**Kick-off: welding cobot on a cart, for equipment rental**

A rental firm wants a collaborative welding robot that stands on its own cart with the complete welding set. Its customers are small fabricators who have welders but no robot programmers. A set changes site every few weeks and gets knocked, dragged over sills and used by strangers. We plan 200 a year.

What it must do:

- Teach a seam by leading the torch by hand, with no more than 20 N.
- Carry 5 kg at a tool face to ISO 9409-1-50-4-M6, with a reach of at least 700 mm from shoulder to wrist and at least 150°/s at every joint.
- Survive a 200 N side pull on the torch's neck.
- Work from the cart, or standing on a customer's large steelwork. Two people lift the arm across, so it may weigh 40 kg at most with its base and torch. Back on the cart, taught seams must lie within 1.5 mm of where they were.
- Carry the firm's standard 500 A water-cooled MIG/MAG set: source and cooler stacked, 358 x 681 mm and 836 mm high, about 70 kg; a 14 kg wire feeder; and a spare spool.
- Run from a 3 x 400 V, 32 A socket up to 8 m away.
- Weigh 250 kg at most. The cart, with its leads stowed, rolls through a 1.2 m doorway.

The arm is sealed to IP54. Welding current must never return through the arm. There is an emergency stop on the machine, and the arm holds its pose when power fails.

Works cost should stay near 30,000 euros a set, including bought welding equipment.

We have a machine shop, sheet and tube fabrication, welding, painting and an assembly hall. Foundries, moulders, printing bureaus, board assemblers and the usual catalogue suppliers are within reach.

---

## What loads the arm

I take the 5 kg payload's centre as 200 mm beyond the tool face and 100 mm beside its axis. The worst static case is the arm stretched out level. The worst abuse is 200 N on the torch's neck, 620 mm beyond the wrist centre. The set also has to take a brake that drops at speed.

## Where the arm stands, and how it is built

| Choice | Option | Result |
|---|---|---|
| Place | Low, beside the welding set | Shoulder near 0.5 m, with a source 1.05 m high in its swing: rejected |
| | **On a deck over the set** | Shoulder at 1,382 mm, reaching down over a bench |
| Joints | One drive size throughout | A 10 kg wrist module in place of 3.2 kg adds 58 N m at the shoulder: 181 against 135 N m rated. Rejected |
| | **Three sizes, two of each** | Weight falls toward the tool |
| Reducer | Planetary, 3 arcmin of backlash | 1.3 mm at a wire tip 1,476 mm out, most of the 1.5 mm allowed: rejected |
| | **Strain wave, 100:1** | Hollow, so cables pass through |
| Base | Magnets alone | 3 x 2,600 N x 0.15 x 0.135 m = 158 N m against 250 N m from J1's brake: rejected on the cart |
| | **Magnets and two locating pins** | Lifts off without tools, and the pins take the torque |

The links are 380 and 420 mm, giving 800 mm of reach. Each module holds two equal drive units at right angles.

## Six axes against their loads

My mass estimates are 2.3 kg for the upper arm, 5.5 for the elbow, 1.5 for the forearm and 3.2 for the wrist. J2 then needs 9.81 x (5 x 1.19 + 3.2 x 0.87 + 1.5 x 0.66 + 5.5 x 0.44 + 2.3 x 0.19) = 123 N m.

| Axis | Need, N m | Rated / peak | Brake at the joint |
|---|---|---|---|
| J1 | 50 to 70 in usual moves, estimated | 135 / 330 | 250 |
| J2 | 123 | 135 / 330 | 250 |
| J3 | 62 | 65 / 155 | 120 |
| J4 | about 21 | 65 / 155 | 120 |
| J5 | about 21 | 24 / 54 | 45 |
| J6 | 5 | 24 / 54 | 45 |

The gear sets the rated torque. The large motor needs 17 A for it and is wound for 21 A. At 180°/s the motors turn at 30 rpm x 100 = 3,000 rpm, so they are wound for 3,200 or more. A crossed roller bearing carries each output.

The upper arm is a box that narrows to about 75 x 45 mm with 4 mm walls. Even J2's full peak there bends it to only about 20 MPa; sand-cast A356 yields above 80 MPa even untreated.

## Coming back to the same seam

A round and a diamond pin, 147.2 mm apart, stand in the deck and enter two bushes in the magnet carrier. J1's peak puts 330 / 0.1472 = 2,240 N on each, and I allow 2,700 N. Their largest play, 0.061 mm, lets the base turn by 0.41 mrad each way. At 1,476 mm that is 0.6 mm each way, or 1.2 mm end to end. Nothing stands out of the carrier's underside, so the base also sits on flat work.

Every joint from wrist head to torch clamp is dowelled, and a pin keys the torch, so a changed torch returns to its place.

## Keeping welding current out of the arm

A laminate plate, flanged sleeves and ceramic dowels separate the foot from the carrier. The nuts sit in pockets under the carrier, away from spatter.

## A cart sized by its source

The floor sheet is at 218 mm, so the source's top comes to 1,054 mm and the deck's to 1,115 mm. Reel, spare spool and shelf fill the bay beside it. The deck is 8 mm thick for the magnets' flux and left bare under them. Two braked swivel castors, two fixed ones and a floor lock carry the set.

## Pieces, at 200 sets a year

| Family | Material | Process, and what it asks |
|---|---|---|
| Posts, hoops, members | S235 | Tube sawn, coped or bent at one 64 mm radius, then welded |
| Deck, floor, reel stand | S235 | Laser cut, stand folded; deck reamed after welding |
| Module housings, two links | A356 | Sand cast round one core, machined at the seats; walls 3.5 to 4 mm |
| Motor cases, shields, gear cases | 6061-T6 | Turned, with short centring spigots and recesses |
| Motor shafts, cable tubes | 42CrMo4 | Turned, seats ground |
| Foot, carrier, wrist head, tool flange, keypad block, bracket shoe | 6061-T6 | Turned or milled |
| Bracket arm, torch clamp and its cap | 7075-T6 | Milled; the arm is first laser cut |
| Module caps | ABS | Injection moulded, 0.6° draft |
| Covers, cable bands, loom clamps | PA12 | Laser sintered, no tools |
| Insulating plate | Phenolic laminate | Milled, as a laser's char would conduct |

The cost aim settles one of these. The housings and links are sand cast, because milling such hollow shapes from solid would waste most of the block and the time. The welding units, gears, motors, bearings, brakes and encoders are bought.

## Cables through the joints, hose outside

48 V, the bus and the enable line come from a controller cabinet that stands apart from the cart. They enter at the foot and run from board to board through the hollow joints. Plugs pass the tubes: 16.5 mm through 18, 10.8 through 13 and 7 through 8.3. J1's rear grommet, fitted first, leaves 16.8. A clamp under each cap keeps pull off the plugs. The 36 mm torch cable is too thick for this and follows the arm in three open bands, which limits useful tool roll to about ±180°.

A stop ends the arc, halts the arm and then removes drive power, so the spring-applied brakes close.

## Building and repairing it

Drive units are built and run in on the bench, then screwed into their housings. Links follow. Looms are drawn in, plugged and clamped before caps and covers close. The cart is welded, the deck reamed and the pins pressed in. Castors, reel, feeder, cooler and source go on, the arm is lowered onto its pins and chained to the rail, and sensor, bracket, torch and cable bands are fitted last. The torque limits and the check of the mark, given below, are set in the controller before the first run. In service, a cap gives access to a module's boards, and the torch comes out with two clamp screws.

## Check against the brief

- **5 kg payload:** not yet shown. J2, J3 and J5 need 88 to 95 % of their rated torque at worst, on estimated masses. Modules and links have to be weighed; above 65 N m, J3 needs a stronger drive. The torch cable's weight isn't in this, and has to come out of what the 3 kg tool leaves.
- **Reach and speed:** met, 800 mm against 700 and 180°/s against 150.
- **Tool face:** met, with four M6 on 50 mm and a 31.5 mm centring bore.
- **Hand force of 20 N:** to be tested; a force sensor behind the torch leads the drives.
- **200 N on the neck:** at the bracket's half lap, 26 x 8 mm, the pull's 43 N m of twist gives 43 N m / (0.27 x 26 x 8² mm³) = 96 MPa of shear; 7075-T6 yields at about 290. The wrist yields earlier, at 45 / 0.62 = 73 N on its brake. The full load path is to be tested.
- **Arm lifted by two:** about 35 kg, estimated; to be weighed.
- **Work on steelwork:** only with J1 kept to its rated torque and given a smaller brake, and to be tested; see below.
- **Seams within 1.5 mm:** the pins use 1.2 mm at full stretch; the total with the arm's own error is to be tested.
- **Welding set and spool:** met; the 836 mm stack has 889 mm between floor and deck, the feeder stands on the deck and the spool on its shelf, and each castor carries 200 kg.
- **Supply at 8 m:** met for length, with 10 m of lead on the reel. At 500 A the source draws 36 A, which at its 60 % duty heats the lead like a steady 36 x √0.6 = 28 A, so the socket needs a slow 32 A fuse.
- **250 kg:** missed if the controller's cabinet counts. 220 kg estimated, without the cabinet, the safety chain, the leads and the cooling water. The last two may use up the margin; to be weighed complete. The cabinet would then put the set over 250 kg, so the rental firm has to be asked whether it may count apart, with a socket of its own.
- **1.2 m doorway:** met, about 1.0 m across the stowed leads, with the arm in a stored travel pose. Reaching out in front, as drawn, it would make that 1.4 m. So J1 to J6 go to -180, -6, 96, 0, 60 and 0°, which lays the arm along the cart: about 0.6 m out over its left end, and 1.9 m high. How the torch cable lies then is to be tried.
- **Knocks and sills:** not shown. The raised floor lock clears the floor by 16 mm; which sill it passes as the 125 mm wheels climb has to be worked out, and the loaded cart tested over it.
- **IP54 and insulation:** to be tested.
- **Power failure:** met; every brake holds more than its static load, at the least 120 against 62 N m on J3.
- **Emergency stop:** the button is on the cart's left side; its chain runs on through the controller's cabinet and is to be tested.
- **Cost:** not costed; pieces and bought parts have to be priced before release. Sand castings, untooled printed parts, paired drive units and catalogue welding units serve it.

What stays open or limits use:

- On a customer's steelwork there are no pins. The controller keeps J1 to 135 N m against about 158 N m of friction. A brake dropping at speed, or a push of 158 / 0.98 = 161 N on the tool face of the outstretched arm, can still turn the base unseen, and seams must then be taught again. So the controller touches the wire to a taught mark before each seam there, and strikes no arc if the mark has moved. The turning itself stays open until J1 has the smaller brake below.
- At J2's peak the magnets' reserve against peeling is only about 1.2, an estimate to be tested. If they let go, 35 kg of arm falls, so it gets a safety chain, as a magnetic drill has. An M8 lifting eye for it, rated for 140 kg along its axis, sits in the carrier's side, below the insulating plate. The chain, 2 m of 6 mm steel, comes loose with the set and isn't drawn. It is shackled by hand, as short as it goes, round the rail's left front post or round the steelwork, before the arm moves. It is there to keep the arm from dropping off, not from tipping over; whether the eye bears a jerk across its axis has to be worked out from the chain's slack. The controller also holds J2 to 200 N m, for a reserve of 1.2 x 330 / 200 = 2.0; a dropped brake's 250 N m leaves 1.6.
- The cart stands by friction. Its fixed wheels aren't braked, so it can pivot about the floor lock between them against only some 110 x 9.81 x 0.3 x 0.75 m = 243 N m from the braked castors, about J1's brake torque and below its peak. A cart that swings round can crush a foot, so the controller holds J1 to 135 N m here too, for a reserve of 243 / 135 = 1.8. A dropped brake can pass the castors' grip until the arm stands still; that brake has to change for this too, and how far the cart then shifts has to be tested.
- The controller's cabinet and pendant travel separately, and their mass and supply come on top of the figures above.
- The joints have no hard stops. The controller keeps their ranges, and keeps the arm off deck and rail.

Open points, not in the model that follows:

- The answer about the cabinet is needed before release, as a no means a lighter set.
- J1's brake has to come down from 2.5 to about 1.2 N m. It then slips at 120 N m plus the gear's friction, which has to be measured, as the sum must stay below the magnets' 158 and the castors' 243; on a level base J1 has no weight to hold. Its longer stop, and its hold on sloping work, have to be worked out.

design.py (build123d, millimetres) builds the pieces and their assembly, and ends with product, the parts list, where each made piece names the folder of its shop programs. Its other words: bodies: what moves as one, the first standing still; joins: how the copies of a body hold; joints: a tree, each at 0 in the pose drawn; couples: gears, screws, belts and cables; cables: drawn only; order: each copy with the way it comes from, and how far; show: about six seconds of the product at work; yearly: how many are made in a year; spec: the ratings, loads, sizes and flows of such a product; drives: what moves each axis; tools: tool points with their payload; tolerances: datums, sizes and fits that matter, by piece. Part 1 of 5:

FILE: design.py
"""Cart-mounted drag-teach welding cobot: a six-axis arm of three two-axis modules, on switchable magnets, over its welding set."""

import math
from bisect import bisect
from dataclasses import dataclass
from functools import cache

from build123d import *


# ---------------------------------------------------------------- arm: axes and pose
SHOULDER_HEIGHT = 220
UPPER_ARM = 380
FOREARM = 420
FLANGE_REACH = 180  # wrist centre to the tool flange
ARM_X, ARM_Y = 191, 256  # J1 on the deck
Q1, Q2, Q3, Q4, Q5, Q6 = -84, -6, 70.5, -16, 85.5, 12  # from the arm standing straight up


@dataclass(frozen=True)
class Balls:
    """A sealed deep groove ball bearing."""

    number: int
    bore: float
    d: float
    w: float
    grams: float

    land = property(lambda b: b.bore + 0.32 * (b.d - b.bore))  # outside of the inner ring


@dataclass(frozen=True)
class Plug:
    """An upright board socket and its keyed plug, to the catalogue's sizes."""

    name: str
    poles: int
    pitch: float
    wide: float
    deep: float
    high: float
    mated: float  # height with the plug pushed home
    hole: float  # in the board, for each leg; 0 where the socket has anchor tabs instead
    amps: float
    key: float  # two corners are cut off by so much
    latch: float = 0

    contacts = property(lambda p: [(((p.poles - 1) / 2 - k) * p.pitch, 0) for k in range(p.poles)])  # from the plus end on


XT60, MR60 = Plug("XT60", 2, 7.2, 15.6, 8.2, 15.5, 24, 4.5, 60, 2.7), Plug("MR60", 3, 6, 21, 9, 15.5, 24, 3.8, 60, 2.7)
XT30, MR30 = Plug("XT30", 2, 5, 10.2, 5.2, 10.5, 17, 1.8, 30, 1.5), Plug("MR30", 3, 3.5, 13.6, 5.6, 10.5, 17, 1.8, 30, 1.5)
NANO_2, NANO_3 = (Plug("Nano-Fit", poles, 2.5, 1 + 2.5 * poles, 4.3, 9.2, 15.6, 1.2, 8, 1, 2.6) for poles in (2, 3))
BRAKE_PLUG, BUS_PLUG = (Plug("Pico-Clasp", poles, 1, 2 + poles, 4, 5, 6.5, 0, 1, 0.8, 0.9) for poles in (2, 5))
# wires side by side: diameter, finish, place across. Fine-stranded cores in FEP, of 6, 2.5 and 0.75 mm2, lie loose beside the bus cable, so that they can wind round it.
BUS_CABLE = (2.4, "#7a4a9a plastic", 0)
MAIN_LOOM, HEAVY_LOOM, LIGHT_LOOM = (((d, "red plastic", x), BUS_CABLE, (d, "black plastic", -x)) for d, x in ((3.8, 3.6), (2.6, 2.6), (1.5, 2)))
TOOL_LEAD = (BUS_CABLE,)


@dataclass(frozen=True)
class Size:
    """One size of two-axis module and of the two drive units in it.

    A unit's z runs toward its output, from the housing's end face on which it seats."""

    name: str
    # housing
    ring_d: float  # barrel at the seams
    ring_w: float
    belly_d: float  # widest place of the pitch barrel
    wall: float
    ledge: float  # inner flange that carries a unit
    pitch_seat: float  # module centre to the pitch unit's seat
    roll_seat: float  # module centre to the roll unit's seat
    cap_cut: float  # where the cap's slanted seam crosses the pitch axis
    cap_top: float
    cap_round: float
    cap_screws: tuple  # angles about the pitch axis; 270 is the roll barrel's side
    # strain wave gear
    gear: int
    gear_d: float
    gear_pcd: float
    gear_m: float
    gear_n: int
    gear_screw: float
    unit_m: float  # the screws that hold a unit together, and the pin that clocks it
    unit_screw: float
    spline_w: float
    pilot_d: float
    cup_l: float
    boss_d: float
    boss_t: float
    boss_pcd: float
    boss_m: float
    boss_n: int
    boss_screw: float
    # output bearing and link
    out: float  # output face
    out_d: float
    link_pcd: float
    link_m: float
    link_n: int  # one place of these takes the dowel
    link_screw: float
    web: float
    # motor
    stator_d: float
    stack: float
    coil: float
    rim: float
    gap_d: float
    rotor_bore: float
    case_d: float
    flange: float
    # shaft, brake, encoders and board
    front_balls: Balls
    rear_balls: Balls
    tube_balls: Balls  # between the shaft and the cable tube
    waves: int  # of the washer behind the rear bearing, and its free height
    washer_free: float
    seal_d: float
    seal_w: float
    shaft_end: float
    shaft_bore: float
    flat: float
    clip_groove: float
    clip_t: float
    tail_flats: float  # across the two flats on which the brake's disc slides
    ring_seat: float  # of the motor's encoder ring
    tube_d: float
    tube_bore: float
    brake_d: float
    brake_w: float
    brake_pcd: float
    small_m: float
    brake_screw: float
    encoder_d: float
    post_pcd: float
    board_d: float
    board_hole: float
    lead_r: float  # where the motor's leads leave
    lead_hole: float
    hub_bore: float
    # sockets and looms
    motor_plug: Plug
    motor_r: float
    harness: Plug  # two of these carry the 48 V across a board
    branch: Plug | None  # between them, behind the board's fuse: it feeds the next, smaller module
    row: float  # from the board's middle to these three, and to the two bus sockets
    bus_row: float
    lane: float  # from the middle socket, and the clamp's middle loom, to those beside it
    looms: tuple  # what enters the module and joins its boards, and what leaves it
    clamp_post: float
    clamp_z: float
    loop: tuple  # of the roll unit's loom: radius, and the y at which it climbs and the z at which it runs out
    loom_level: float  # over the output face, where a loom turns into its link

    cup_r = property(lambda s: round(s.gear * 1.26, 1))  # outside of the flexspline
    cam_seat = property(lambda s: s.flange + 2)  # where the teeth begin
    teeth_top = property(lambda s: s.cam_seat + s.spline_w)
    spline_seat = property(lambda s: s.cam_seat + PILOT)
    spline_top = property(lambda s: s.spline_seat + s.spline_w)
    cup_end = property(lambda s: s.flange + s.cup_l)
    case_top = property(lambda s: s.cup_end - 2)  # where the output bearing seats
    head_seat = property(lambda s: s.out - 2.5 - s.gear_m)
    unit_seat = property(lambda s: s.unit_screw + 0.5)
    shield_back = property(lambda s: s.flange - 2.5)
    shield_face = property(lambda s: s.flange + 0.5)
    front_bearing = property(lambda s: s.shield_face - s.seal_w - s.front_balls.w)  # its rear face
    rotor_front = property(lambda s: s.front_bearing - 2)
    stack_front = property(lambda s: s.rotor_front - 2)
    stack_rear = property(lambda s: s.stack_front - s.stack)
    case_floor = property(lambda s: s.stack_rear - s.coil - 1)
    rear_bearing = property(lambda s: s.case_floor - s.rear_balls.w)
    case_end = property(lambda s: s.rear_bearing - 2.5)
    brake_end = property(lambda s: s.case_end - s.brake_w)
    board = property(lambda s: s.brake_end - POST_H)
    board_back = property(lambda s: s.board - BOARD_T)
    clamp_y = property(lambda s: s.clamp_post + LOOM_CLAMP_T - s.board_back - s.pitch_seat)
    tube_front = property(lambda s: s.out - 5)
    tube_rear = property(lambda s: s.board + 0.8)
    dowel_d = property(lambda s: s.link_m - 1)
    lip_d = property(lambda s: s.rear_balls.d - 4)
    tail = property(lambda s: s.rear_balls.bore - (1 if s.rear_balls.bore > 20 else 0.5))
    ring_front = property(lambda s: s.brake_end - 0.5)  # shoulder of the motor's encoder ring, and rear face of the tube's bearing
    ring_face = property(lambda s: s.board + READER_T + ENCODER_GAP)
    tube_seal = property(lambda s: s.ring_front + s.tube_balls.w)
    shaft_rear = property(lambda s: s.ring_front - RING_SEAT_L)
    shaft_front = property(lambda s: s.teeth_top + 4)
    cup_thread = property(lambda s: s.boss_screw - s.boss_t + 2 * PITCH[s.boss_m])
    link_thread = property(lambda s: s.link_screw - s.web + 2 * PITCH[s.link_m])


LARGE = Size(
    "Large", ring_d=117, ring_w=14, belly_d=122, wall=4, ledge=12, pitch_seat=69, roll_seat=133,
    cap_cut=21, cap_top=75, cap_round=15, cap_screws=(0, 180, 270),
    gear=32, gear_d=110, gear_pcd=100, gear_m=5, gear_n=12, gear_screw=65, unit_m=4, unit_screw=50, spline_w=14, pilot_d=88, cup_l=38,
    boss_d=52, boss_t=6, boss_pcd=40, boss_m=6, boss_n=8, boss_screw=16,
    out=60, out_d=76, link_pcd=64, link_m=6, link_n=8, link_screw=20, web=9,
    stator_d=85, stack=23, coil=5.5, rim=2, gap_d=63, rotor_bore=51, case_d=91, flange=5,
    front_balls=Balls(6806, 30, 42, 7, 26), rear_balls=Balls(6707, 35, 44, 5, 15), tube_balls=Balls(6704, 20, 27, 4, 6), waves=4, washer_free=2.4,
    seal_d=37, seal_w=4, shaft_end=28, shaft_bore=24, flat=0.7, clip_groove=26.6, clip_t=1.5, tail_flats=32, ring_seat=31, tube_d=22, tube_bore=18,
    brake_d=74, brake_w=12, brake_pcd=66, small_m=3, brake_screw=18, encoder_d=44, post_pcd=54, board_d=76, board_hole=24,
    lead_r=33, lead_hole=6, hub_bore=22, motor_plug=MR60, motor_r=27.5, harness=XT60, branch=XT30, row=25.5, bus_row=14.5, lane=14.5,
    looms=(MAIN_LOOM, HEAVY_LOOM), clamp_post=40, clamp_z=11, loop=(11.5, 13, -26), loom_level=14)
MEDIUM = Size(
    "Medium", ring_d=98, ring_w=12, belly_d=104, wall=4, ledge=11, pitch_seat=61, roll_seat=111,
    cap_cut=26, cap_top=75, cap_round=16, cap_screws=(90, 270),
    gear=25, gear_d=90, gear_pcd=82, gear_m=4, gear_n=12, gear_screw=55, unit_m=3, unit_screw=40, spline_w=10, pilot_d=73, cup_l=32,
    boss_d=40, boss_t=5, boss_pcd=30, boss_m=5, boss_n=8, boss_screw=12,
    out=50, out_d=58, link_pcd=44, link_m=6, link_n=6, link_screw=16, web=6,
    stator_d=70, stack=18, coil=5, rim=1.5, gap_d=51, rotor_bore=40, case_d=75, flange=4,
    front_balls=Balls(6805, 25, 37, 7, 22), rear_balls=Balls(6706, 30, 37, 4, 8), tube_balls=Balls(6702, 15, 21, 4, 4), waves=4, washer_free=1.8,
    seal_d=32, seal_w=4, shaft_end=22, shaft_bore=18, flat=0.7, clip_groove=21, clip_t=1.2, tail_flats=27, ring_seat=26, tube_d=16, tube_bore=13,
    brake_d=62, brake_w=12, brake_pcd=54, small_m=3, brake_screw=18, encoder_d=44, post_pcd=54, board_d=70, board_hole=24,
    lead_r=28.5, lead_hole=5, hub_bore=17, motor_plug=MR30, motor_r=24.5, harness=XT30, branch=NANO_2, row=25.5, bus_row=16, lane=10,
    looms=(HEAVY_LOOM, LIGHT_LOOM), clamp_post=40, clamp_z=11, loop=(8, 10, -8), loom_level=10)
SMALL = Size(
    "Small", ring_d=77, ring_w=10, belly_d=82, wall=3.5, ledge=8, pitch_seat=50, roll_seat=86,
    cap_cut=17, cap_top=60, cap_round=13, cap_screws=(90, 270),
    gear=17, gear_d=68, gear_pcd=61, gear_m=3, gear_n=8, gear_screw=45, unit_m=3, unit_screw=35, spline_w=6.5, pilot_d=53, cup_l=28,
    boss_d=27, boss_t=4, boss_pcd=19, boss_m=4, boss_n=6, boss_screw=10,
    out=42, out_d=42, link_pcd=32, link_m=4, link_n=6, link_screw=12, web=5,
    stator_d=50, stack=14, coil=4, rim=1.5, gap_d=35, rotor_bore=26, case_d=55, flange=3.5,
    front_balls=Balls(6802, 15, 24, 5, 7), rear_balls=Balls(6704, 20, 27, 4, 6), tube_balls=Balls(6700, 10, 15, 4, 2), waves=3, washer_free=1.8,
    seal_d=21, seal_w=3, shaft_end=14, shaft_bore=11, flat=0.4, clip_groove=13.4, clip_t=1, tail_flats=18, ring_seat=17.5, tube_d=10.5, tube_bore=8.3,
    brake_d=46, brake_w=10, brake_pcd=39, small_m=2.5, brake_screw=16, encoder_d=28, post_pcd=39, board_d=50, board_hole=12,
    lead_r=20, lead_hole=4, hub_bore=12, motor_plug=NANO_3, motor_r=19.5, harness=NANO_2, branch=None, row=17.5, bus_row=9, lane=7.5,
    looms=(LIGHT_LOOM, TOOL_LEAD), clamp_post=30, clamp_z=10, loop=(7.5, 10, -12), loom_level=8)
SIZES = (LARGE, MEDIUM, SMALL)

# what all sizes share
PILOT = 1.5  # depth of the spigots on circular spline and gear case
SLIP = 0.03  # taken off a spigot or a bonded seat
GEAR_SLIP = 0.02  # the same, where it centres the gear
RELIEF = 0.2  # under a spigot's end, so that the flanges bear
SEAM_GAP = 0.5  # between a seam ring and the link that turns beside it
SKIRT_PLAY = 1.5  # on the diameter, between a gear and the link round it
RING_PLAY = 0.1  # lets a seam ring pass over the gear
SEAT_PRESS, HUB_PRESS = 0.01, 0.03  # a bearing on or in its seat; the wave generator on the shaft, and what is pressed into the output hub
TUBE_SLIP = 0.01  # the cable tube slides in its bearing
UNIT_SCREWS, PIN_L, PIN_OUT, PIN_PLAY = 4, 16, 4, 0.2
POST_H = 10
BOARD_T = 1.6
READER_T, ENCODER_GAP, RING_SEAT_L, RING_CLEAR, RING_M, RING_SCREW = 1.6, 0.8, 3, 0.3, 2, 3
DISC_T, DISC_LIFT = 2.4, 0.1  # the brake's disc, and its air on each side when it is released
AIR_GAP = 0.6
CUP_WALL = 0.6
GROMMET_WALL, RUBBER_PRESS = 0.6, 0.2
SEAM_SEAL_RISE, SEAM_SEAL_W, SEAM_SEAL_BITE = 2.5, 3, 0.3  # the recess for it in the seam ring, and how far its free body and lip reach into ring and link
SHROUD, PLUG_PLAY, LATCH_W, LEG_PLAY, LEG_OUT, BRAKE_ASIDE = 0.45, 0.05, 2.6, 0.2, 1, 4.5
LOOM_CLAMP_W, LOOM_CLAMP_T, LOOM_CLAMP_BOSS, LOOM_SQUEEZE, LOOM_CLAMP_SCREW = 5, 4, 6.6, 0.2, 12
WASHER_T, WASHER_GAP, WASHER_BITE = 0.4, 1, 0.25
BOARD_SCREW = 6
BRAKE_SCREWS, POSTS = (30, 150, 270), (0, 120, 240)  # angles about a unit's axis
LEAD_WAY = 85
DOWEL_L, DOWEL_DEPTH = 12, 7
CAP_SLANT = 32
CAP_WALL, CAP_FLARE, CAP_DRAFT = 2.5, 0.7, 0.6
CAP_M, CAP_THREAD, CAP_INSET, CAP_SPOT, CAP_BOSS = 3, 6, 7.5, 8, 10
CAP_GRIPS = (7, 20)  # under a short and a long screw
GASKET_T, CAP_GAP = 1.5, 1  # the foam is squeezed by a third

# ---------------------------------------------------------------- foot and links
FOOT_D, FOOT_RIM, FOOT_CONE_D = 156, 6, 148
FOOT_PCD, FOOT_N, FOOT_M, FOOT_SEAT = 133, 6, 8, 10
SCALLOP_PCD, SCALLOP_D = 141, 22
FOOT_ROOM_D = 100
FOOT_TURN = 85  # its socket looks out between two magnets
FOOT_DOWEL, FOOT_DOWEL_L, FOOT_DOWELS = 6, 16, (120, 240)
SOCKET_D, SOCKET_Z, SOCKET_FACE, SOCKET_BACK, SOCKET_DEPTH, SOCKET_FLAT = 20, 15, 67, 12, 27, 32  # for an M23 connector with a square flange
SOCKET_FLANGE, SOCKET_FLANGE_T, SOCKET_GRID, SOCKET_M, SOCKET_THREAD = 25, 3, 19.8, 2.5, 6
COUPLING_M, COUPLING_Z = 23, (7, 22)  # the M23 x 1 thread by which the plug's nut draws it home
# The insulating plate, the sleeves and the ceramic dowels keep the work's welding current off the arm's earth. The foot's screws belong to the earthed side: their heads bear on the foot,
# and they are insulated under the carrier, where spatter and chips fall away. Tightened to 20 N m they pull 14 kN, 120 MPa on the sleeve's flange
INSULATOR_T, INSULATOR_LIP, SLEEVE_HOLE, SLEEVE_RISE, SLEEVE_FLANGE, SLEEVE_FLANGE_D = 2, 3, 10, 4, 2, 23
NUT_POCKET, NUT_GRIP, FOOT_WASHER, FOOT_SCREW = 24, 12, (8.4, 16, 1.6), 40

LINK_WALL = 4
DRAFT = 1.5
LOOM_WAY_W, LOOM_WAY_WALL = 20, 3.5  # the channel by which a loom's plugs pass a hub's web
UPPER_PARTING = -112
UPPER_HUBS = (60, 50.5)
UPPER_BEAM = ((45, 40), (36, 340))  # half width, along the link
UPPER_INSIDE = ((-88, -70), (-88, 290), (-78, 335), (-78, 440))  # across, along
UPPER_OUTSIDE = ((-130, 440), (-130, 325), (-154, 70), (-154, -70))
UPPER_EDGE, UPPER_FLARE = 7, 70

# along the link, outer side, inner side, half width, fullness (2 is an ellipse)
FORE_ROWS = ((123.5, -49, 49, 49, 2), (146, -49, 49, 49, 2), (168, -50, 49, 49, 2), (186, -53, 43, 49, 2.2), (205, -59, 24, 48.5, 2.4), (225, -67, -3, 48, 2.5),
             (250, -77, -24, 46.5, 2.6), (290, -91, -42, 44.5, 2.8), (340, -102, -54, 41, 3), (385, -106, -57, 37.5, 3), (412, -106, -57, 34, 3))
FORE_INSIDE = ((-29, 226), (-36.5, 246), (-62, 335), (-62, 440))  # the flat inner face: across, along
FORE_STEP, FORE_STEP_ROUND = (-32.5, 243), 5  # the crest of the step across it
FORE_WINDOW, FORE_WINDOW_TILT = (8, 198), 37  # middle and lean of the slanted cover
FORE_HUB_R, FORE_HUB_FACE, FORE_HUB_ROUND = 39.5, -107, 4

# covers: outside, opening, dome
SHOULDER_COVER, LINK_COVER, WRIST_COVER = (100, 86, 5), (82, 72, 4), (68, 54, 8)
COVER_WALL, COVER_SPOT = 2, 0.8
COVER_BORE, COVER_PLAY, CORD, CORD_GLAND, CORD_GROOVE, CORD_DEPTH = 7, 0.3, 2, 1.6, 2.6, 1.9  # the O-ring is squeezed by a fifth

BAND_T, BAND_W, BAND_GAP = 7, 18, 2  # the gap takes up the casting's scatter
BAND_LOW, BAND_HIGH, BAND_ELBOW = 123, 264, 82
EYE_D, EYE_WALL, EYE_MOUTH = 39, 5, 26  # the sleeved cable is pressed in sideways
TORCH_CABLE_D = 36

# ---------------------------------------------------------------- tool
HEAD_D, HEAD_BORE, HEAD_TAPER, HEAD_END = 84, 60, 112, 168
HEAD_PCD, HEAD_M, HEAD_N, HEAD_THREAD = 70, 4, 4, 9
HEAD_GROOVE, HEAD_GROOVE_D = (113, 114.2), 82.8
BUTTON_Z, BUTTON_ANGLES, BUTTON_M, BUTTON_SPOT = 148, (103, 138), 8, 12
FLANGE_D, FLANGE_GROOVE, FLANGE_SINK = 84, 80, 5
ISO_PCD, ISO_M, ISO_THREAD, ISO_CENTRE, ISO_DOWEL = 50, 6, 10, 31.5, 6  # ISO 9409-1-50-4-M6
TOOL_SOCKET_D, TOOL_SOCKET_Z, SENSOR_PLUG_D, KEYPAD_PLUG_H = 16, (160, 176.9), 10, 10
SENSOR_D, SENSOR_H, SENSOR_GRID, SENSOR_THREAD = 86, 28, 36, 16
BLOCK_W, BLOCK_H, BLOCK_CORNER, BLOCK_BORE, BLOCK_M = 54, 76, 6, 30, 5
KEYPAD_W, KEYPAD_H, KEYPAD_T, KEYPAD_ROUND, KEYPAD_HOLE = 36, 60, 2, 4, 8
SHOE_W, SHOE_T, SHOE_SLOT, SHOE_SINK = 58, 15, 3, 5
BRACKET_T, BRACKET_W = 16, 26
ROOT_T, ROOT_H, SLOT_PLAY = 15, 3.5, 0.2  # the root's sides are milled, as the rolled plate may be 0.6 off its size
BRACKET_LEAN = 41  # from the tool axis
ROOT_FACE, ROOT_HOLES, ROOT_THREAD = (-19, 17), ((-7, 0), (9, 0)), 10  # where the arm stands in the shoe
LAP_M, LAP_PLAY = 5, 0.5
BRACKET_POCKET, BRACKET_POCKET_W, BRACKET_POCKET_DEPTH, BRACKET_HOLE = (16, 82), 16, 1, 9  # its ends' centres along the leaning leg; the hole is at the first
# Every joint from the wrist head to the torch is dowelled, so that the tool point is kept when the torch is pushed or changed
TOOL_DOWEL, TOOL_DOWEL_L = 4, 8
SLIDING_DOWEL_HOLE = 4.02  # a stock oversize reamer: each dowel is tight in one piece and slides into the other
BLOCK_DOWELS, ROOT_DOWELS, LAP_DOWELS = ((-21, 10), (21, 10)), ((-15, 0), (1, 0)), ((38.5, 8), (67, -8))
KEY_PIN, KEY_PIN_L = 3, 6
TORCH_TILT = 18
CLAMP_AT = (-176, 425)  # in the tool's frame
CLAMP_BORE, CLAMP_W, CLAMP_H, CLAMP_CORNER, CLAMP_ROUND, CLAMP_SLIT = 46, 60, 28, 14, 7, 2
CLAMP_NOSE, CLAMP_PINCH, PINCH_SEAT, CLAMP_ROOT, CLAMP_TONGUE, CLAMP_SCREWS = 40, 31, 12, 33, 72, (46, 63)
CAP_SCREW_X, CAP_SCREW_SEAT, CAP_SCREW_SINK, CAP_SCREW_THREAD = 28, 16, 11, 11  # the clamp's second screw, put in from behind
NECK_BEND, NECK_KNEE, NECK_TIP = 35, 180, 125

# ---------------------------------------------------------------- magnetic base
MAGNET_ANGLES = (-90, 30, 150)
MAGNET_W, MAGNET_L, MAGNET_H, MAGNET_TOP, MAGNET_SCREWS = 72, 56, 35, 19, 52
CARRIER_END, CARRIER_SIDE, CARRIER_LIFT, CARRIER_H, CARRIER_PAD = 107, 85, 1, 37, 7
CARRIER_BORE, CARRIER_FLOOR, CARRIER_PAD_W, MAGNET_THREAD = 100, 4, 158, 13
WINDOW_W, WINDOW_H, WINDOW_DEPTH, WINDOW_ROUND, WINDOW_PITCH = 44, 17, 11, 4, 60
CHAIN_EYE_M, CHAIN_EYE_L, CHAIN_EYE_THREAD = 8, 13, 15  # for the safety chain, which comes loose with the set; this side of the carrier has no windows
# A round and a diamond pin stand in the deck and take J1's torque through two bushes in the carrier. Nothing stands out of the carrier's underside, so it can still be set on the work
LOCATOR_PCD, LOCATOR_ANGLES, LOCATOR_LEAD = 170, MAGNET_ANGLES[::2], 0.5  # behind the two magnets that are clear of the cross member
LOCATOR_D, LOCATOR_H, LOCATOR_NOSE, LOCATOR_TAPER, LOCATOR_SHANK, LOCATOR_SHANK_L = 20, 15, 9, 15, 12, 18  # DIN 6321, short
DIAMOND_LAND, DIAMOND_FLANK = 5, 30
BUSH_D, BUSH_L, BUSH_MOUTH = 30, 20, 3  # DIN 179, short
LOCATOR_PRESS, LOCATOR_UNDER, BUSH_OVER = 0.02, 0.01, 0.03  # n6 on shank and bush, g6 on the pin's head, F7 in the bush

# ---------------------------------------------------------------- cart
TUBE_D, TUBE_WALL, TUBE_BEND = 32, 2, 64
COPE_EAR, SHELF_BAR_EAR, SHELF_RAIL_EAR = 6, 10.5, 12  # from the axis of the tube that a notch fits
CART_W, CART_D = 875, 765
LOW_Z, SHELF_Z, TOP_Z = 199, 650, 1099  # tube centres
MID_X, RIGHT_X, MID_Y = 282, 760, 480
RAIL_Z, RAIL_KNEE, RAIL_LEAN = 1301, 1150, 18
MEMBER_W, MEMBER_H, MEMBER_WALL = 30, 50, 2
SHELF_RAIL = 20
DECK_T, FLOOR_T, SHELF_T, PAD_T, STAND_T = 8, 3, 2, 10, 5  # the deck is thick for the magnets' flux, and left bare under them
FLOOR_LIP = 13
DECK_EDGE = 13.9  # the deck lies on the tubes' shoulders, flush with their tops
NOTCH = 34
# Deck and floor roll down over the front hoop. The rolled edges are strips of their own, as the deck is too thick for it and the floor goes in from behind
EDGE_T, EDGE_DROP, DECK_EDGE_LAP = 2, 20, 20
PAD_L, PAD_W, PAD_HOLES, PAD_M = 110, 90, (80, 60), 8
WHEEL_D, WHEEL_W, CASTOR_H, CASTOR_TRAIL = 125, 37, 155, 38
SWIVELS, SWIVEL_TURNS = ((43, 64), (43, 701)), (44, 44)
FIXED_CASTORS = ((726, 64), (726, 701))
LOCK_AT = (726, 395)
STOP_W, STOP_T, STOP_PLAY, FRONT_STOP_L, STOP_HOLES = 20, 5, 2, 290, 180
REEL_Y, REEL_Z, REEL_D, REEL_W = 262, 425, 325, 156
STAND_X, STAND_BASE, STAND_TOP, STAND_RISE, STAND_FOOT, STAND_BOLTS, STAND_BOLT_X, REEL_BOLTS = 212, 250, 130, 40, 52, 180, 36, 50
REEL_GLAND, REEL_GLAND_L, STAND_HOLE = 32, 22, 34  # where the reel's fixed lead leaves
SPOOL_AT, SPOOL_D, SPOOL_H = (148, 162), 255, 103
SOURCE_X, SOURCE_W, SOURCE_FRONT, SOURCE_BACK = 559, 358, 85, 766
COOLER_H, SOURCE_H = 296, 540
FEEDER_X, FEEDER_FRONT = 632, 190
MAINS_PLUG_AT, EARTH_AT, GAS_AT = (122, 560), (225, 725), (262, 700)  # on the floor
WORK_CLAMP_AT, INTERFACE_AT, TORCH_PLUG_AT, INTERFACE_SCREWS = (320, 740), (390, 640), (480, 720), (60, 110)  # on the deck, to the left of the feeder
STOP_BUTTON_Y, STOP_BUTTON_DROP, STOP_BUTTON_SCREWS, STOP_PLATE_W, STOP_PLATE_T = 170, 29, (40, 54), 68, 8  # on the cart's outside, at its front left corner
COOLER_BOLTS = [(x, y) for x in (-130, 130) for y in (115, 495)]
SOURCE_FEET, FEEDER_BOLTS = ([(side * x, y) for side in (-1, 1) for y in ys] for x, ys in ((140, (60, 620)), (60, (60, 480))))
FEET_D, FEET_H, FEET_HOLE = 20, 6, 22

FLOOR_Z = LOW_Z + TUBE_D / 2 + FLOOR_T
DECK_Z = TOP_Z + TUBE_D / 2
FOOT_Z = DECK_Z + CARRIER_LIFT + CARRIER_H + CARRIER_PAD + INSULATOR_T

# ---------------------------------------------------------------- standard parts and features
# Screws in the arm are class 12.9. Screws in metal threads are set with thread locker, but for those of the ABS caps; every nut has a nylon insert.
UP = (Align.CENTER, Align.CENTER, Align.MIN)
DOWN = (Align.CENTER, Align.CENTER, Align.MAX)
PITCH = {2: 0.4, 2.5: 0.45, 3: 0.5, 4: 0.7, 5: 0.8, 6: 1, 8: 1.25, 16: 1.5, 23: 1}
CLEAR = {2.5: 2.9, 3: 3.4, 4: 4.5, 5: 5.5, 6: 6.6, 8: 9}
HEAD = {2.5: (4.5, 2), 3: (5.5, 2.5), 4: (7, 3), 5: (8.5, 4), 6: (10, 5), 8: (13, 6)}  # ISO 4762: head, key
SINK = {3: 6.5, 4: 8, 5: 10, 6: 11, 8: 15}  # counterbores


def sin(angle):
    return math.sin(math.radians(angle))


def cos(angle):
    return math.cos(math.radians(angle))


def tan(angle):
    return math.tan(math.radians(angle))


def spots(pcd, angles):
    return [(pcd / 2 * cos(a), pcd / 2 * sin(a)) for a in angles]


def evenly(count, start=0):
    return [start + 360 * k / count for k in range(count)]


def grid(across, along):
    return [(i * across / 2, j * along / 2) for i, j in ((1, 1), (-1, 1), (-1, -1), (1, -1))]


def drill_depth(m, thread):
    """A blind thread's hole is three pitches deeper."""
    return thread + 3 * PITCH[m]


def outline(points, plane=Plane.XY, rounds=()):
    """A sketch through corners; rounds: (number of the corner, radius)."""
    with BuildSketch(plane) as sketch:
        with BuildLine():
            Polyline(*points, close=True)
        make_face()
        for k, radius in rounds:
            fillet(sketch.vertices().sort_by_distance((*points[k], 0))[0], radius)
    return sketch.sketch


def lathe_section(points, rounds=()):
    """The half section of a round piece, from (diameter, z) corners."""
    return outline([(d / 2, z) for d, z in points], Plane.XZ, rounds)


def turned(points, rounds=()):
    with BuildPart() as piece:
        revolve(lathe_section(points, rounds), Axis.Z)
    return piece.part


def from_profile(outside, inside):
    """A round piece from its outside and its inside, both listed with z rising."""
    return turned(outside + inside[::-1])


def ring(bore, outside, z0, z1):
    return turned([(bore, z0), (outside, z0), (outside, z1), (bore, z1)])


def rod(d, z0, z1):
    with BuildPart() as piece:
        with Locations((0, 0, min(z0, z1))):
            Cylinder(d / 2, abs(z1 - z0), align=UP)
    return piece.part


def brick(x0, x1, y0, y1, z0, z1, edge=0):
    with BuildPart() as piece:
        with Locations(((x0 + x1) / 2, (y0 + y1) / 2, (z0 + z1) / 2)):
            Box(abs(x1 - x0), abs(y1 - y0), abs(z1 - z0))
        if edge:
            fillet(piece.edges(), edge)
    return piece.part


def facing(origin, way, across=None):
    """The place whose z looks along way."""
    return Location(Plane(origin, x_dir=across, z_dir=way))


def at(points, z=0, flipped=False):
    return [Pos(*p, z) * Rot(180 * flipped, 0, 0) for p in points]


def cut(tool, places=((0, 0),), z=0):
    """Takes a tool out of the piece that is being built, at each point or place."""
    with Locations(*[p if isinstance(p, Location) else Pos(*p, z) for p in places]):
        add(tool, mode=Mode.SUBTRACT)


def put(shape, places, z=0):
    with Locations(*[p if isinstance(p, Location) else Pos(*p, z) for p in places]):
        add(shape)


@cache
def blind_thread(m, thread):
    """A tapped hole from z = 0 down, with its drilled end."""
    core, deep = m - PITCH[m], drill_depth(m, thread)
    return turned([(0, 0), (m, 0), (m, -thread), (core, -thread), (core, -deep), (0, -deep - core / 2 / tan(70))])


@cache
def dowel_seat(d, length):
    """A reamed blind hole for half a dowel, from z = 0 down, with its drilled end."""
    deep, core = length / 2 + 0.5, round(d - 0.2, 1)
    return turned([(0, 0), (d, 0), (d, -deep), (core, -deep), (core, -deep - 1), (0, -deep - 1 - core / 2 / tan(70))])


@cache
def socket_screw(m, length):
    """ISO 4762."""
    head, key = HEAD[m]
    with BuildPart() as screw:
        revolve(lathe_section([(0, m), (head - m / 6, m), (head, m - m / 12), (head, 0), (m, 0), (m, m / 10 - length), (0.8 * m, -length), (0, -length)]), Axis.Z)
        with BuildSketch(Plane.XY.offset(m)):
            RegularPolygon(key / 2, 6, major_radius=False)
        extrude(amount=-0.55 * m, mode=Mode.SUBTRACT)
    return screw.part


@cache
def button_screw(length):
    """ISO 7380, M6."""
    with BuildPart() as screw:
        revolve(lathe_section([(0, 3.3), (4.8, 3.3), (9.5, 1.3), (10.5, 0.5), (10.5, 0), (6, 0), (6, 0.6 - length), (4.8, -length), (0, -length)]), Axis.Z)
        with BuildSketch(Plane.XY.offset(3.3)):
            RegularPolygon(2, 6, major_radius=False)
        extrude(amount=-2.1, mode=Mode.SUBTRACT)
    return screw.part


@cache
def set_screw(m, length):
    """ISO 4026."""
    with BuildPart() as screw:
        revolve(lathe_section([(0, 0), (m, 0), (m, m / 8 - length), (0.75 * m, -length), (0, -length)]), Axis.Z)
        with BuildSketch():
            RegularPolygon(0.225 * m, 6, major_radius=False)
        extrude(amount=-0.4 * length, mode=Mode.SUBTRACT)
    return screw.part


@cache
def hexagon_bolt(length):
    """ISO 4017, M8."""
    with BuildPart() as bolt:
        with BuildSketch():
            RegularPolygon(6.5, 6, major_radius=False)
        extrude(amount=5.3)
        Cylinder(4, length, align=DOWN)
    return bolt.part


@cache
def lock_nut():
    """ISO 7040, M8."""
    with BuildPart() as nut:
        with BuildSketch():
            RegularPolygon(6.5, 6, major_radius=False)
            Circle(4, mode=Mode.SUBTRACT)
        extrude(amount=6.8)
        add(turned([(8, 6.8), (12.2, 6.8), (10.4, 9.2), (8, 9.2)]))
    return nut.part


@cache
def dowel(d, length):
    """ISO 2338."""
    return turned([(0, 0), (0.8 * d, 0), (d, d / 10), (d, length - d / 10), (0.8 * d, length), (0, length)])


def make_band_screw():
    """Pan head screw for plastics, 2.9 x 13."""
    with BuildPart() as screw:
        revolve(lathe_section([(0, 2.4), (3.6, 2.4), (5.5, 1.4), (5.5, 0), (2.9, 0), (2.9, -10.7), (0.6, -13), (0, -13)]), Axis.Z)
    return screw.part


# ================================================================ drive unit, all of it
# From the output inward: crossed roller bearing, strain wave gear, motor, brake, twin encoder, drive board; a cable tube runs through them all.
# Four screws of its own hold a unit together, and one pin clocks circular spline, shield, motor case and housing.
# The gear's grease is kept in by the output bearing's seal, a lip seal round the shaft, another inside it, and sealant on the cases' faces.
# The front ball bearing takes the gear's thrust both ways; the rear one floats on the wave washer. A third, inside the shaft's tail, carries the cable tube.
# Both encoder rings sit against shoulders with set screws; with them off, the brake comes away to the rear and the gear to the front.
def gear_holes(s):
    return spots(s.gear_pcd, evenly(s.gear_n, 180 / s.gear_n))


def unit_holes(s):
    return spots(s.gear_pcd, evenly(UNIT_SCREWS))


def pin_hole(s):
    return spots(s.gear_pcd, [360 / s.gear_n])


def drill_stack(s, pin=None):
    """The holes that pass through a ring of the gear's stack; pin: the play round the unit's pin, if that reaches it."""
    with BuildPart() as holes:
        put(rod(CLEAR[s.gear_m], 0, s.head_seat), gear_holes(s))
        put(rod(CLEAR[s.unit_m], 0, s.head_seat), unit_holes(s))
        if pin:
            put(rod(s.unit_m + pin, 0, s.head_seat), pin_hole(s))
    return holes.part


def cup_holes(s):
    return spots(s.boss_pcd, evenly(s.boss_n, 180 / s.boss_n))


def link_holes(s):
    return spots(s.link_pcd, evenly(s.link_n)[1:])


def dowel_hole(s):
    return spots(s.link_pcd, [0])


def brake_holes(s):
    return spots(s.brake_pcd, BRAKE_SCREWS)


def post_holes(s):
    return spots(s.post_pcd, POSTS)


def lead_hole(s):
    return spots(2 * s.lead_r, [LEAD_WAY])


def cam_flat(s):
    """What is cut from the shaft's nose, and left standing in the wave generator's bore."""
    return brick(s.shaft_end / 2 - s.flat, s.shaft_end, -s.shaft_end, s.shaft_end, s.cam_seat, s.shaft_front)


def ring_screws(s):
    """The set screws of the output's and the motor's encoder ring, their tips on the tube and on the shaft."""
    return [facing((d / 2 + RING_SCREW, 0, z), (1, 0, 0), (0, 1, 0))
            for d, z in ((s.tube_balls.bore - TUBE_SLIP, (s.ring_face + s.shaft_rear - RING_CLEAR) / 2), (s.ring_seat - SLIP, s.ring_front - RING_SEAT_L / 2))]


def motor_case_profile(s):
    flange, register, body = s.gear_d + RING_PLAY - SLIP, s.case_d - SLIP, s.case_d - 0.6
    stator, coils, washer, seat, floor = s.stator_d + 0.05, s.stator_d - 2 * s.rim, s.rear_bearing - WASHER_GAP, s.rear_balls.d, s.shield_back - RELIEF
    outside = [(body - 2, s.case_end), (body, s.case_end + 1), (body, -9), (register, -8), (register, 0), (flange, 0), (flange, s.flange - 0.6), (flange - 1.2, s.flange)]
    inside = [(s.lip_d, s.case_end), (s.lip_d, washer), (seat, washer), (seat, s.case_floor - 0.4), (seat + 0.8, s.case_floor), (coils, s.case_floor), (coils, s.stack_rear),
              (stator, s.stack_rear), (stator, floor - 0.4), (stator + 0.8, floor), (s.pilot_d, floor), (s.pilot_d, s.flange - 0.4), (s.pilot_d + 0.8, s.flange)]
    return outside, inside


@cache
def make_motor_case(s):
    with BuildPart() as case:
        add(from_profile(*motor_case_profile(s)))
        cut(rod(CLEAR[s.gear_m], 0, s.flange), gear_holes(s))
        cut(rod(s.unit_m, 0, s.flange), unit_holes(s) + pin_hole(s))
        cut(rod(s.small_m, s.case_end, s.case_floor), brake_holes(s))
        cut(rod(s.lead_hole, s.case_end, s.case_floor), lead_hole(s))
    return case.part


def shield_profile(s):
    """Its rim is clamped between the motor case and the circular spline, and it centres both."""
    hub, spigot, shoulder, floor = s.front_balls.d + 6, s.pilot_d - GEAR_SLIP, s.front_bearing + s.front_balls.w, s.cam_seat - RELIEF
    outside = [(hub - 1, s.front_bearing), (hub, s.front_bearing + 0.5), (hub, s.shield_back), (spigot - 0.6, s.shield_back), (spigot, s.shield_back + 0.3), (spigot, s.flange),
               (s.gear_d, s.flange), (s.gear_d, s.spline_seat - 0.3), (s.gear_d - 0.6, s.spline_seat)]
    seat = s.front_balls.d + 0.025  # H7; the bearing is bonded in
    inside = [(seat + 0.8, s.front_bearing), (seat, s.front_bearing + 0.4), (seat, shoulder), (s.seal_d, shoulder), (s.seal_d, s.shield_face - 0.4), (s.seal_d + 0.8, s.shield_face),
              (s.pilot_d - 6, s.shield_face), (s.pilot_d - 4, floor), (s.pilot_d, floor), *mouth(s.pilot_d, s.spline_seat, 1)]
    return outside, inside


@cache
def make_bearing_shield(s):
    with BuildPart() as shield:
        add(from_profile(*shield_profile(s)))
        cut(drill_stack(s, PIN_PLAY))
    return shield.part


def gear_case_profile(s):
    spigot, bore, low, high = s.pilot_d - GEAR_SLIP, s.pilot_d - 4, s.teeth_top + RELIEF, s.case_top + PILOT - RELIEF
    outside = [(spigot - 0.8, low), (spigot, low + 0.4), (spigot, s.spline_top), (s.gear_d, s.spline_top), (s.gear_d, s.case_top), (spigot, s.case_top), (spigot, high - 0.4), (spigot - 0.8, high)]
    return outside, [(bore, low), (bore, high)]


@cache
def make_gear_case(s):
    with BuildPart() as case:
        add(from_profile(*gear_case_profile(s)))
        cut(drill_stack(s))
    return case.part


def ground_seats(s):
    """The shaft's rear journal, front journal and nose, and the seat of the tube's bearing inside it: diameter, from, to."""
    return ((s.rear_balls.bore + SEAT_PRESS, s.rear_bearing, s.case_floor), (s.front_balls.bore + SEAT_PRESS, s.front_bearing, s.cam_seat),
            (s.shaft_end + HUB_PRESS, s.cam_seat, s.shaft_front), (s.tube_balls.d - SEAT_PRESS, s.ring_front, s.tube_seal))


def shaft_profile(s, stock=0):
    """stock: left on the ground seats."""
    rear, front, nose, nest = (d + way * stock for (d, _, _), way in zip(ground_seats(s), (1, 1, 1, -1)))
    ring_seat, seat, collar, rotor_rear = s.ring_seat - SLIP, s.rotor_bore - SLIP, s.rotor_bore + 3, s.stack_rear - 2
    rear_shoulder, front_shoulder, entry, gland = s.rear_balls.bore + 2, s.front_balls.bore + 2.5, s.tube_balls.d + 0.3, s.tube_balls.d - 1
    outside = [(ring_seat - 0.6, s.shaft_rear), (ring_seat, s.shaft_rear + 0.3), (ring_seat, s.ring_front), (s.tail - 0.4, s.ring_front), (s.tail, s.ring_front + 0.2), (s.tail, s.rear_bearing - 0.5),
               (rear, s.rear_bearing + 0.5), (rear, s.case_floor), (rear_shoulder, s.case_floor), (rear_shoulder, rotor_rear), (seat - 1, rotor_rear), (seat, rotor_rear + 0.5), (seat, s.rotor_front),
               (collar, s.rotor_front), (collar, s.rotor_front + 1.2), (front_shoulder, s.rotor_front + 1.2), (front_shoulder, s.front_bearing), (front, s.front_bearing), (front, s.cam_seat - 1),
               (s.front_balls.bore - 0.3, s.cam_seat), (nose, s.cam_seat), (nose, s.shaft_front - 0.4), (s.shaft_end - 0.8, s.shaft_front)]
    inside = [(entry, s.shaft_rear), (entry, s.ring_front - 0.6), (nest, s.ring_front), (nest, s.tube_seal), (gland, s.tube_seal), (gland, s.tube_seal + s.seal_w), (s.shaft_bore, s.tube_seal + s.seal_w),
              (s.shaft_bore, s.shaft_front)]
    return outside, inside


def clip_groove(s):
    return s.teeth_top, s.teeth_top + s.clip_t + 0.1


@cache
def make_motor_shaft(s):
    with BuildPart() as shaft:
        add(from_profile(*shaft_profile(s)))
        cut(ring(s.clip_groove, s.tail, *clip_groove(s)))
        cut(cam_flat(s))
        cut(brick(s.tail_flats / 2, s.tail, -s.tail, s.tail, s.ring_front, s.case_end), [Rot(0, 0, a) for a in evenly(2)])
    return shaft.part


def tube_ends(s):
    """The ground ends, on which seal, bearing and encoder ring sit and which is pressed into the output hub: diameter, from, to."""
    return (s.tube_balls.bore - TUBE_SLIP, s.tube_rear, s.tube_seal + s.seal_w + 2), (s.tube_balls.bore + HUB_PRESS, s.cup_end, s.tube_front)


def tube_profile(s, stock=0):
    (rear, _, neck), (front, _, _) = tube_ends(s)
    return [(rear - 0.3, s.tube_rear), (rear + stock, s.tube_rear + 0.6), (rear + stock, neck), (s.tube_d, neck), (s.tube_d, s.cup_end), (front + stock, s.cup_end), (front + stock, s.tube_front - 0.6),
            (front - 0.3, s.tube_front)]


@cache
def make_cable_tube(s):
    return from_profile(tube_profile(s), [(s.tube_bore, s.tube_rear), (s.tube_bore, s.tube_front)])


def seam_ring_profile(s):
    bore, recess, floor = s.gear_d + RING_PLAY, s.gear_d + 2 * SEAM_SEAL_RISE, s.ring_w - SEAM_SEAL_W
    return ([(s.ring_d - 0.8, 0), (s.ring_d, 0.4), (s.ring_d, s.ring_w - 0.4), (s.ring_d - 0.8, s.ring_w)],
            [(bore + 0.8, 0), (bore, 0.4), (bore, floor), (recess, floor), (recess, s.ring_w)])


@cache
def make_seam_ring(s):
    return from_profile(*seam_ring_profile(s))


@cache
def make_seam_seal(s):
    """Its body is squeezed by a tenth between the circular spline and the seam ring's recess. Its greased lip, drawn free, wipes the machined end of the link's skirt."""
    bore, back, tip = s.gear_d, s.ring_w - SEAM_SEAL_W, skirt_end(s) + SEAM_SEAL_BITE
    body, lip = (s.gear_d + 2 * (SEAM_SEAL_RISE + way * SEAM_SEAL_BITE) for way in (1, -1))
    return turned([(bore, back), (lip, back), (body, back + 0.4), (body, back + 1.6), (bore + 1.6, back + 1.8), (lip + 0.2, tip - 0.3), (lip - 0.2, tip), (bore, back + 2)])


def board_place(s):
    """The board's underside, with the encoder's reader, faces the brake; all sockets are on its open side."""
    return Pos(0, 0, s.board) * Rot(180, 0, 0)


@cache
def make_drive_board(s):
    with BuildPart() as board:
        add(ring(s.board_hole, s.board_d, 0, BOARD_T))
        cut(rod(s.small_m + 0.2, 0, BOARD_T), post_holes(s))
        power = [(s.harness, harness_place(s, side)) for side in (-1, 1)] + [(s.motor_plug, motor_place(s))] + [(s.branch, branch_place(s))] * bool(s.branch)
        for p, place in power:
            cut(rod(p.hole, -BOARD_T, 0), [board_place(s).inverse() * place * leg for leg in at(p.contacts)])
    return board.part


# ---------------------------------------------------------------- its bought parts
def mouth(d, z, way):
    """The chamfered end of a bore that opens up (1) or down (-1), with z rising."""
    return [(d, z - 0.3 * way), (d + 0.6, z)][::way]


def eased_ring(bore, outside, z0, z1):
    return from_profile([(outside, z0), (outside, z1)], mouth(bore, z0, -1) + mouth(bore, z1, 1))

@cache
def make_circular_spline(s):
    """Its teeth have the set's full width; the spigot and the recess that centre it lie outside them."""
    teeth, spigot = 2 * s.cup_r + 0.4, s.pilot_d - GEAR_SLIP
    with BuildPart() as spline:
        add(from_profile([(spigot - 0.6, s.cam_seat), (spigot, s.cam_seat + 0.3), (spigot, s.spline_seat), (s.gear_d, s.spline_seat), (s.gear_d, s.spline_top)],
                         [(teeth, s.cam_seat), (teeth, s.teeth_top), (s.pilot_d, s.teeth_top), *mouth(s.pilot_d, s.spline_top, 1)]))
        cut(drill_stack(s, SLIP))
    return spline.part


@cache
def make_flexspline(s):
    cup, floor = 2 * s.cup_r, s.cup_end - 2.5
    with BuildPart() as spline:
        revolve(lathe_section([(cup, s.cam_seat), (cup, floor), (s.boss_d, floor), (s.boss_d, s.cup_end), (s.tube_d + 1, s.cup_end), (s.tube_d + 1, s.cup_end - s.boss_t), (s.boss_d, s.cup_end - s.boss_t),
                               (s.boss_d, floor - CUP_WALL), (cup - 2 * CUP_WALL, floor - CUP_WALL), (cup - 2 * CUP_WALL, s.cam_seat)], [(1, 1.6), (8, 1)]), Axis.Z)
        cut(rod(CLEAR[s.boss_m], s.cup_end - s.boss_t, s.cup_end), cup_holes(s))
    return spline.part


@cache
def make_wave_generator(s):
    """The elliptical cam in its thin ball bearing, pressed onto the shaft's nose and flat; it is drawn at its mean diameter."""
    rim, balls = 2 * (s.cup_r - CUP_WALL) - 0.2, 1.76 * s.cup_r
    with BuildPart() as cam:
        add(eased_ring(s.shaft_end, rim, s.cam_seat, s.teeth_top))
        with BuildPart():
            add(rod(s.shaft_end + 1, s.cam_seat, s.teeth_top))
            add(cam_flat(s), mode=Mode.INTERSECT)
        for z in (s.cam_seat, s.teeth_top):
            cut(ring(balls - s.gear / 8, balls + s.gear / 8, z - 0.8, z + 0.8))
    return cam.part


@cache
def make_circlip(s):
    """DIN 471."""
    wide = s.shaft_end / 10 + 0.7
    with BuildPart() as clip:
        with BuildSketch(Plane.XY.offset(s.teeth_top)):
            with Locations((-wide / 4, 0)):
                Circle(s.clip_groove / 2 + 0.75 * wide)
            with Locations(*spots(s.clip_groove + wide, (-6 - 140 / s.shaft_end, 6 + 140 / s.shaft_end))):
                Circle(0.6 * wide)
                Circle(0.25 * wide, mode=Mode.SUBTRACT)
            Circle(s.clip_groove / 2, mode=Mode.SUBTRACT)
            Rectangle(s.shaft_end, 1.2, align=(Align.MIN, Align.CENTER), mode=Mode.SUBTRACT)
        extrude(amount=s.clip_t)
    return clip.part


def roller_track(s, play):
    """The row of crossed rollers, as a ridge on the inner ring."""
    middle, roller = (s.case_top + s.out) / 2, s.gear / 10
    return [(s.out_d + play, middle - roller), (s.out_d + 2 * roller + play, middle), (s.out_d + play, middle + roller)]


@cache
def make_output_race(s):
    body, top, pilot = s.gear_pcd - HEAD[s.gear_m][0] - 1.5, s.out - 2, s.case_top + PILOT
    with BuildPart() as race:
        add(from_profile([(s.gear_d, s.case_top), (s.gear_d, s.head_seat - 0.5), (s.gear_d - 1, s.head_seat), (body, s.head_seat), (body, top)],
                         [*mouth(s.pilot_d, s.case_top, -1), (s.pilot_d, pilot), (s.out_d + 0.3, pilot), *roller_track(s, 0.3), (s.out_d + 0.3, top)]))
        cut(drill_stack(s))
        cut(rod(HEAD[s.unit_m][0] + 0.3, s.unit_seat, s.head_seat), unit_holes(s))
    return race.part


@cache
def make_output_hub(s):
    low, seat = s.cup_end - PILOT, s.tube_balls.bore
    with BuildPart() as hub:
        add(from_profile([(s.out_d, low), *roller_track(s, 0), (s.out_d, s.out - 1.6), (s.out_d - SLIP, s.out - 1.6), (s.out_d - SLIP, s.out - 0.3), (s.out_d - 0.6, s.out)],
                         [(s.boss_d + GEAR_SLIP, low), (s.boss_d + GEAR_SLIP, s.cup_end), (seat + 0.2, s.cup_end), (seat, s.cup_end + 0.3), (seat, s.tube_front), (s.hub_bore, s.tube_front), *mouth(s.hub_bore, s.out, 1)]))
        cut(rod(s.boss_m, 0, s.cup_thread), cup_holes(s), s.cup_end)
        cut(rod(s.link_m, -s.link_thread, 0), link_holes(s), s.out)
        cut(rod(s.dowel_d, -DOWEL_DEPTH, 0), dowel_hole(s), s.out)
    return hub.part


@cache
def make_stator(s):
    with BuildPart() as stack:
        add(from_profile([(s.stator_d - 0.6, s.stack_rear), (s.stator_d, s.stack_rear + 0.3), (s.stator_d, s.stack_front)], [(s.gap_d, s.stack_rear), (s.gap_d, s.stack_front)]))
        with Locations((0, 0, s.stack_rear)):
            with PolarLocations(s.gap_d / 2, 18):  # slot mouths
                Box(2.4, 1.2, s.stack, align=UP, mode=Mode.SUBTRACT)
    return stack.part


@cache
def make_windings(s):
    outer, inner = s.stator_d - 2 * s.rim - 1, s.gap_d + 2.6
    with BuildPart() as heads:
        for z, way in ((s.stack_rear, -1), (s.stack_front, 1)):
            end = z + way * s.coil
            add(turned([(inner, z), (outer, z), (outer, end - way), (outer - 2, end), (inner + 2, end), (inner, end - way)]))
    return heads.part


@cache
def make_rotor(s):
    with BuildPart() as rotor:
        add(eased_ring(s.rotor_bore, s.gap_d - 2 * AIR_GAP, s.stack_rear - 2, s.rotor_front))
        with Locations((0, 0, s.stack_rear - 2)):
            with PolarLocations(s.gap_d / 2 - AIR_GAP, 20):  # between the magnets
                Box(4, 0.5, s.stack + 4, align=UP, mode=Mode.SUBTRACT)
    return rotor.part


def ball_track(balls, play):
    """The balls, as a ridge on the inner ring."""
    land, w = balls.land + play, balls.w
    return [(land, 0), (land, w / 2 - 0.5), (land + 0.8, w / 2), (land, w / 2 + 0.5), (land, w)]


@cache
def make_inner_ring(balls):
    return from_profile(ball_track(balls, 0), mouth(balls.bore, 0, -1) + mouth(balls.bore, balls.w, 1))


@cache
def make_outer_ring(balls):
    d, w = balls.d, balls.w
    return from_profile([(d - 0.4, 0), (d, 0.2), (d, w - 0.2), (d - 0.4, w)], ball_track(balls, 0.3))


@cache
def make_wave_washer(s):
    """As it is fitted; its crests press on the rear bearing's outer ring."""
    rise, seat, angles = WASHER_GAP + WASHER_BITE - WASHER_T, s.rear_bearing - WASHER_GAP, evenly(12 * s.waves)
    rims = [Edge.make_spline([(d / 2 * cos(a), d / 2 * sin(a), seat + rise * (1 - cos(s.waves * a)) / 2) for a in angles], periodic=True, parameters=list(range(len(angles) + 1))) for d in (s.lip_d + 0.1, s.rear_balls.d - 0.4)]
    return Solid.extrude(Face.make_surface_from_curves(*rims), (0, 0, WASHER_T))


def lip_seal(lip, d, low, top):
    """Its open side looks up, toward the grease."""
    rib = min(1, (d - lip) / 6)
    return turned([(d + RUBBER_PRESS, low), (d + RUBBER_PRESS, top), (d - 2 * rib, top), (d - 2 * rib, low + 1), (lip + 2.4 * rib, low + 1), (lip + 2 * rib, top - 0.5), (lip, top - 1), (lip + 1.2 * rib, low)])


@cache
def make_shaft_seal(s):
    return lip_seal(s.front_balls.bore + SEAT_PRESS, s.seal_d, s.shield_face - s.seal_w + 0.2, s.shield_face)


@cache
def make_tube_seal(s):
    return lip_seal(s.tube_balls.bore - TUBE_SLIP, s.tube_balls.d - 1, s.tube_seal + 0.2, s.tube_seal + s.seal_w)


def disc_d(s):
    return s.post_pcd - s.small_m - 4


def disc_faces(s):
    return s.case_end - 2.3 - DISC_T, s.case_end - 2.3


@cache
def make_brake(s):
    bore, (low, high) = s.tail + 1, disc_faces(s)
    with BuildPart() as body:
        add(from_profile([(s.brake_d - 1, s.brake_end), (s.brake_d, s.brake_end + 0.5), (s.brake_d, s.case_end), (s.lip_d - 0.05, s.case_end), (s.lip_d - 0.05, s.case_end + 0.7), (s.lip_d - 0.6, s.case_end + 1)],
                         [(bore, s.brake_end), (bore, s.case_end + 1)]))
        cut(rod(disc_d(s) + 1, low - DISC_LIFT, high + DISC_LIFT))
        cut(rod(CLEAR[s.small_m], s.brake_end, s.case_end), brake_holes(s))
        cut(rod(s.small_m, 0, 7), post_holes(s), s.brake_end)
        cut(brick(s.lead_r - s.lead_hole / 2 - 0.5, s.brake_d, -s.lead_hole, s.lead_hole, s.brake_end, s.case_end), [Rot(0, 0, LEAD_WAY)])  # the motor's leads pass here
    return body.part


@cache
def make_brake_disc(s):
    """It slides on the shaft's two flats, so that the springs press both its faces."""
    low, _ = disc_faces(s)
    with BuildPart() as disc:
        with BuildSketch(Plane.XY.offset(low)):
            Circle(disc_d(s) / 2)
            with BuildSketch(mode=Mode.SUBTRACT):
                Circle(s.tail / 2 + SLIP)
                Rectangle(s.tail_flats + 2 * SLIP, 2 * s.tail, mode=Mode.INTERSECT)
        extrude(amount=DISC_T)
    return disc.part


@cache
def make_motor_ring(s):
    """It reaches past the shaft's end, round the output's ring; both tracks face the reader in one plane."""
    with BuildPart() as hub:
        add(eased_ring(s.ring_seat, s.encoder_d, s.ring_face, s.ring_front))
        cut(rod(RING_M, -RING_SCREW - 1, s.encoder_d), ring_screws(s)[1:])
    return hub.part


@cache
def make_output_ring(s):
    """Its boss stops against the inner ring of the tube's bearing."""
    bore, outside, boss, back = s.tube_balls.bore + GEAR_SLIP, s.ring_seat - 2 * RING_CLEAR, s.tube_balls.land, s.shaft_rear - RING_CLEAR
    with BuildPart() as hub:
        add(from_profile([(outside, s.ring_face), (outside, back), (boss, back), (boss, s.ring_front)], [(bore, s.ring_face), *mouth(bore, s.ring_front, 1)]))
        cut(rod(RING_M, -RING_SCREW - 1, s.encoder_d), ring_screws(s)[:1])
    return hub.part


@cache
def make_reader(s):
    """Printed coils on a ferrite back. They read each track all the way round and without a magnet, so that neither run-out nor the brake's field tells."""
    return ring(s.tube_balls.bore + 1.5, s.encoder_d, s.board, s.board + READER_T)


def plug_section(p, inset=0):
    """The poles lie along x, with plus toward +x and the key at the other end; a latch looks toward +y."""
    x, y, key = p.wide / 2 - inset, p.deep / 2 - inset, p.key - inset / 2
    return outline([(x, -y), (x, y), (key - x, y), (-x, y - key), (-x, key - y), (key - x, -y)], rounds=[(0, p.key / 3), (1, p.key / 3)])


@cache
def socket_body(p):
    """It stands on the board at z = 0, soldered by legs through the board or by its flat tails and anchor tabs."""
    with BuildPart() as body:
        extrude(plug_section(p), p.high)
        if p.hole:
            put(rod(p.hole - LEG_PLAY, -BOARD_T - LEG_OUT, 0), p.contacts)
    return body.part


@cache
def make_socket(p):
    with BuildPart() as socket:
        add(socket_body(p))
        extrude(Pos(0, 0, p.high) * plug_section(p, SHROUD), -p.high / 2, mode=Mode.SUBTRACT)
    return socket.part


@cache
def make_plug(p):
    """Pushed home. One without a latch is held by its contacts' springs, and has a grip as large as the socket."""
    with BuildPart() as plug:
        extrude(Pos(0, 0, p.mated) * plug_section(p, SHROUD + PLUG_PLAY), p.high / 2 - p.mated)
        if p.latch:
            add(brick(-LATCH_W / 2, LATCH_W / 2, 0, p.deep / 2 - SHROUD + p.latch, p.high, min(p.mated, p.high + 3)))
        else:
            extrude(Pos(0, 0, p.mated) * plug_section(p), p.high - p.mated)
    return plug.part


@cache
def make_mated(p):
    """The motor's and the brake's leads are plugged in on the bench, and stay so."""
    with BuildPart() as pair:
        add(socket_body(p))
        add(make_plug(p))
    return pair.part


def on_board(s, x, y, plus):
    return facing((x, y, s.board_back), (0, 0, -1), (0, plus, 0))


def harness_place(s, side):
    return on_board(s, -s.row, side * s.lane, -side)


def branch_place(s):
    return on_board(s, -s.row, 0, -1)


def bus_place(s, side):
    return on_board(s, -s.bus_row, side * s.lane, 1)


def motor_place(s):
    return Rot(0, 0, LEAD_WAY) * on_board(s, s.motor_r, 0, 1)
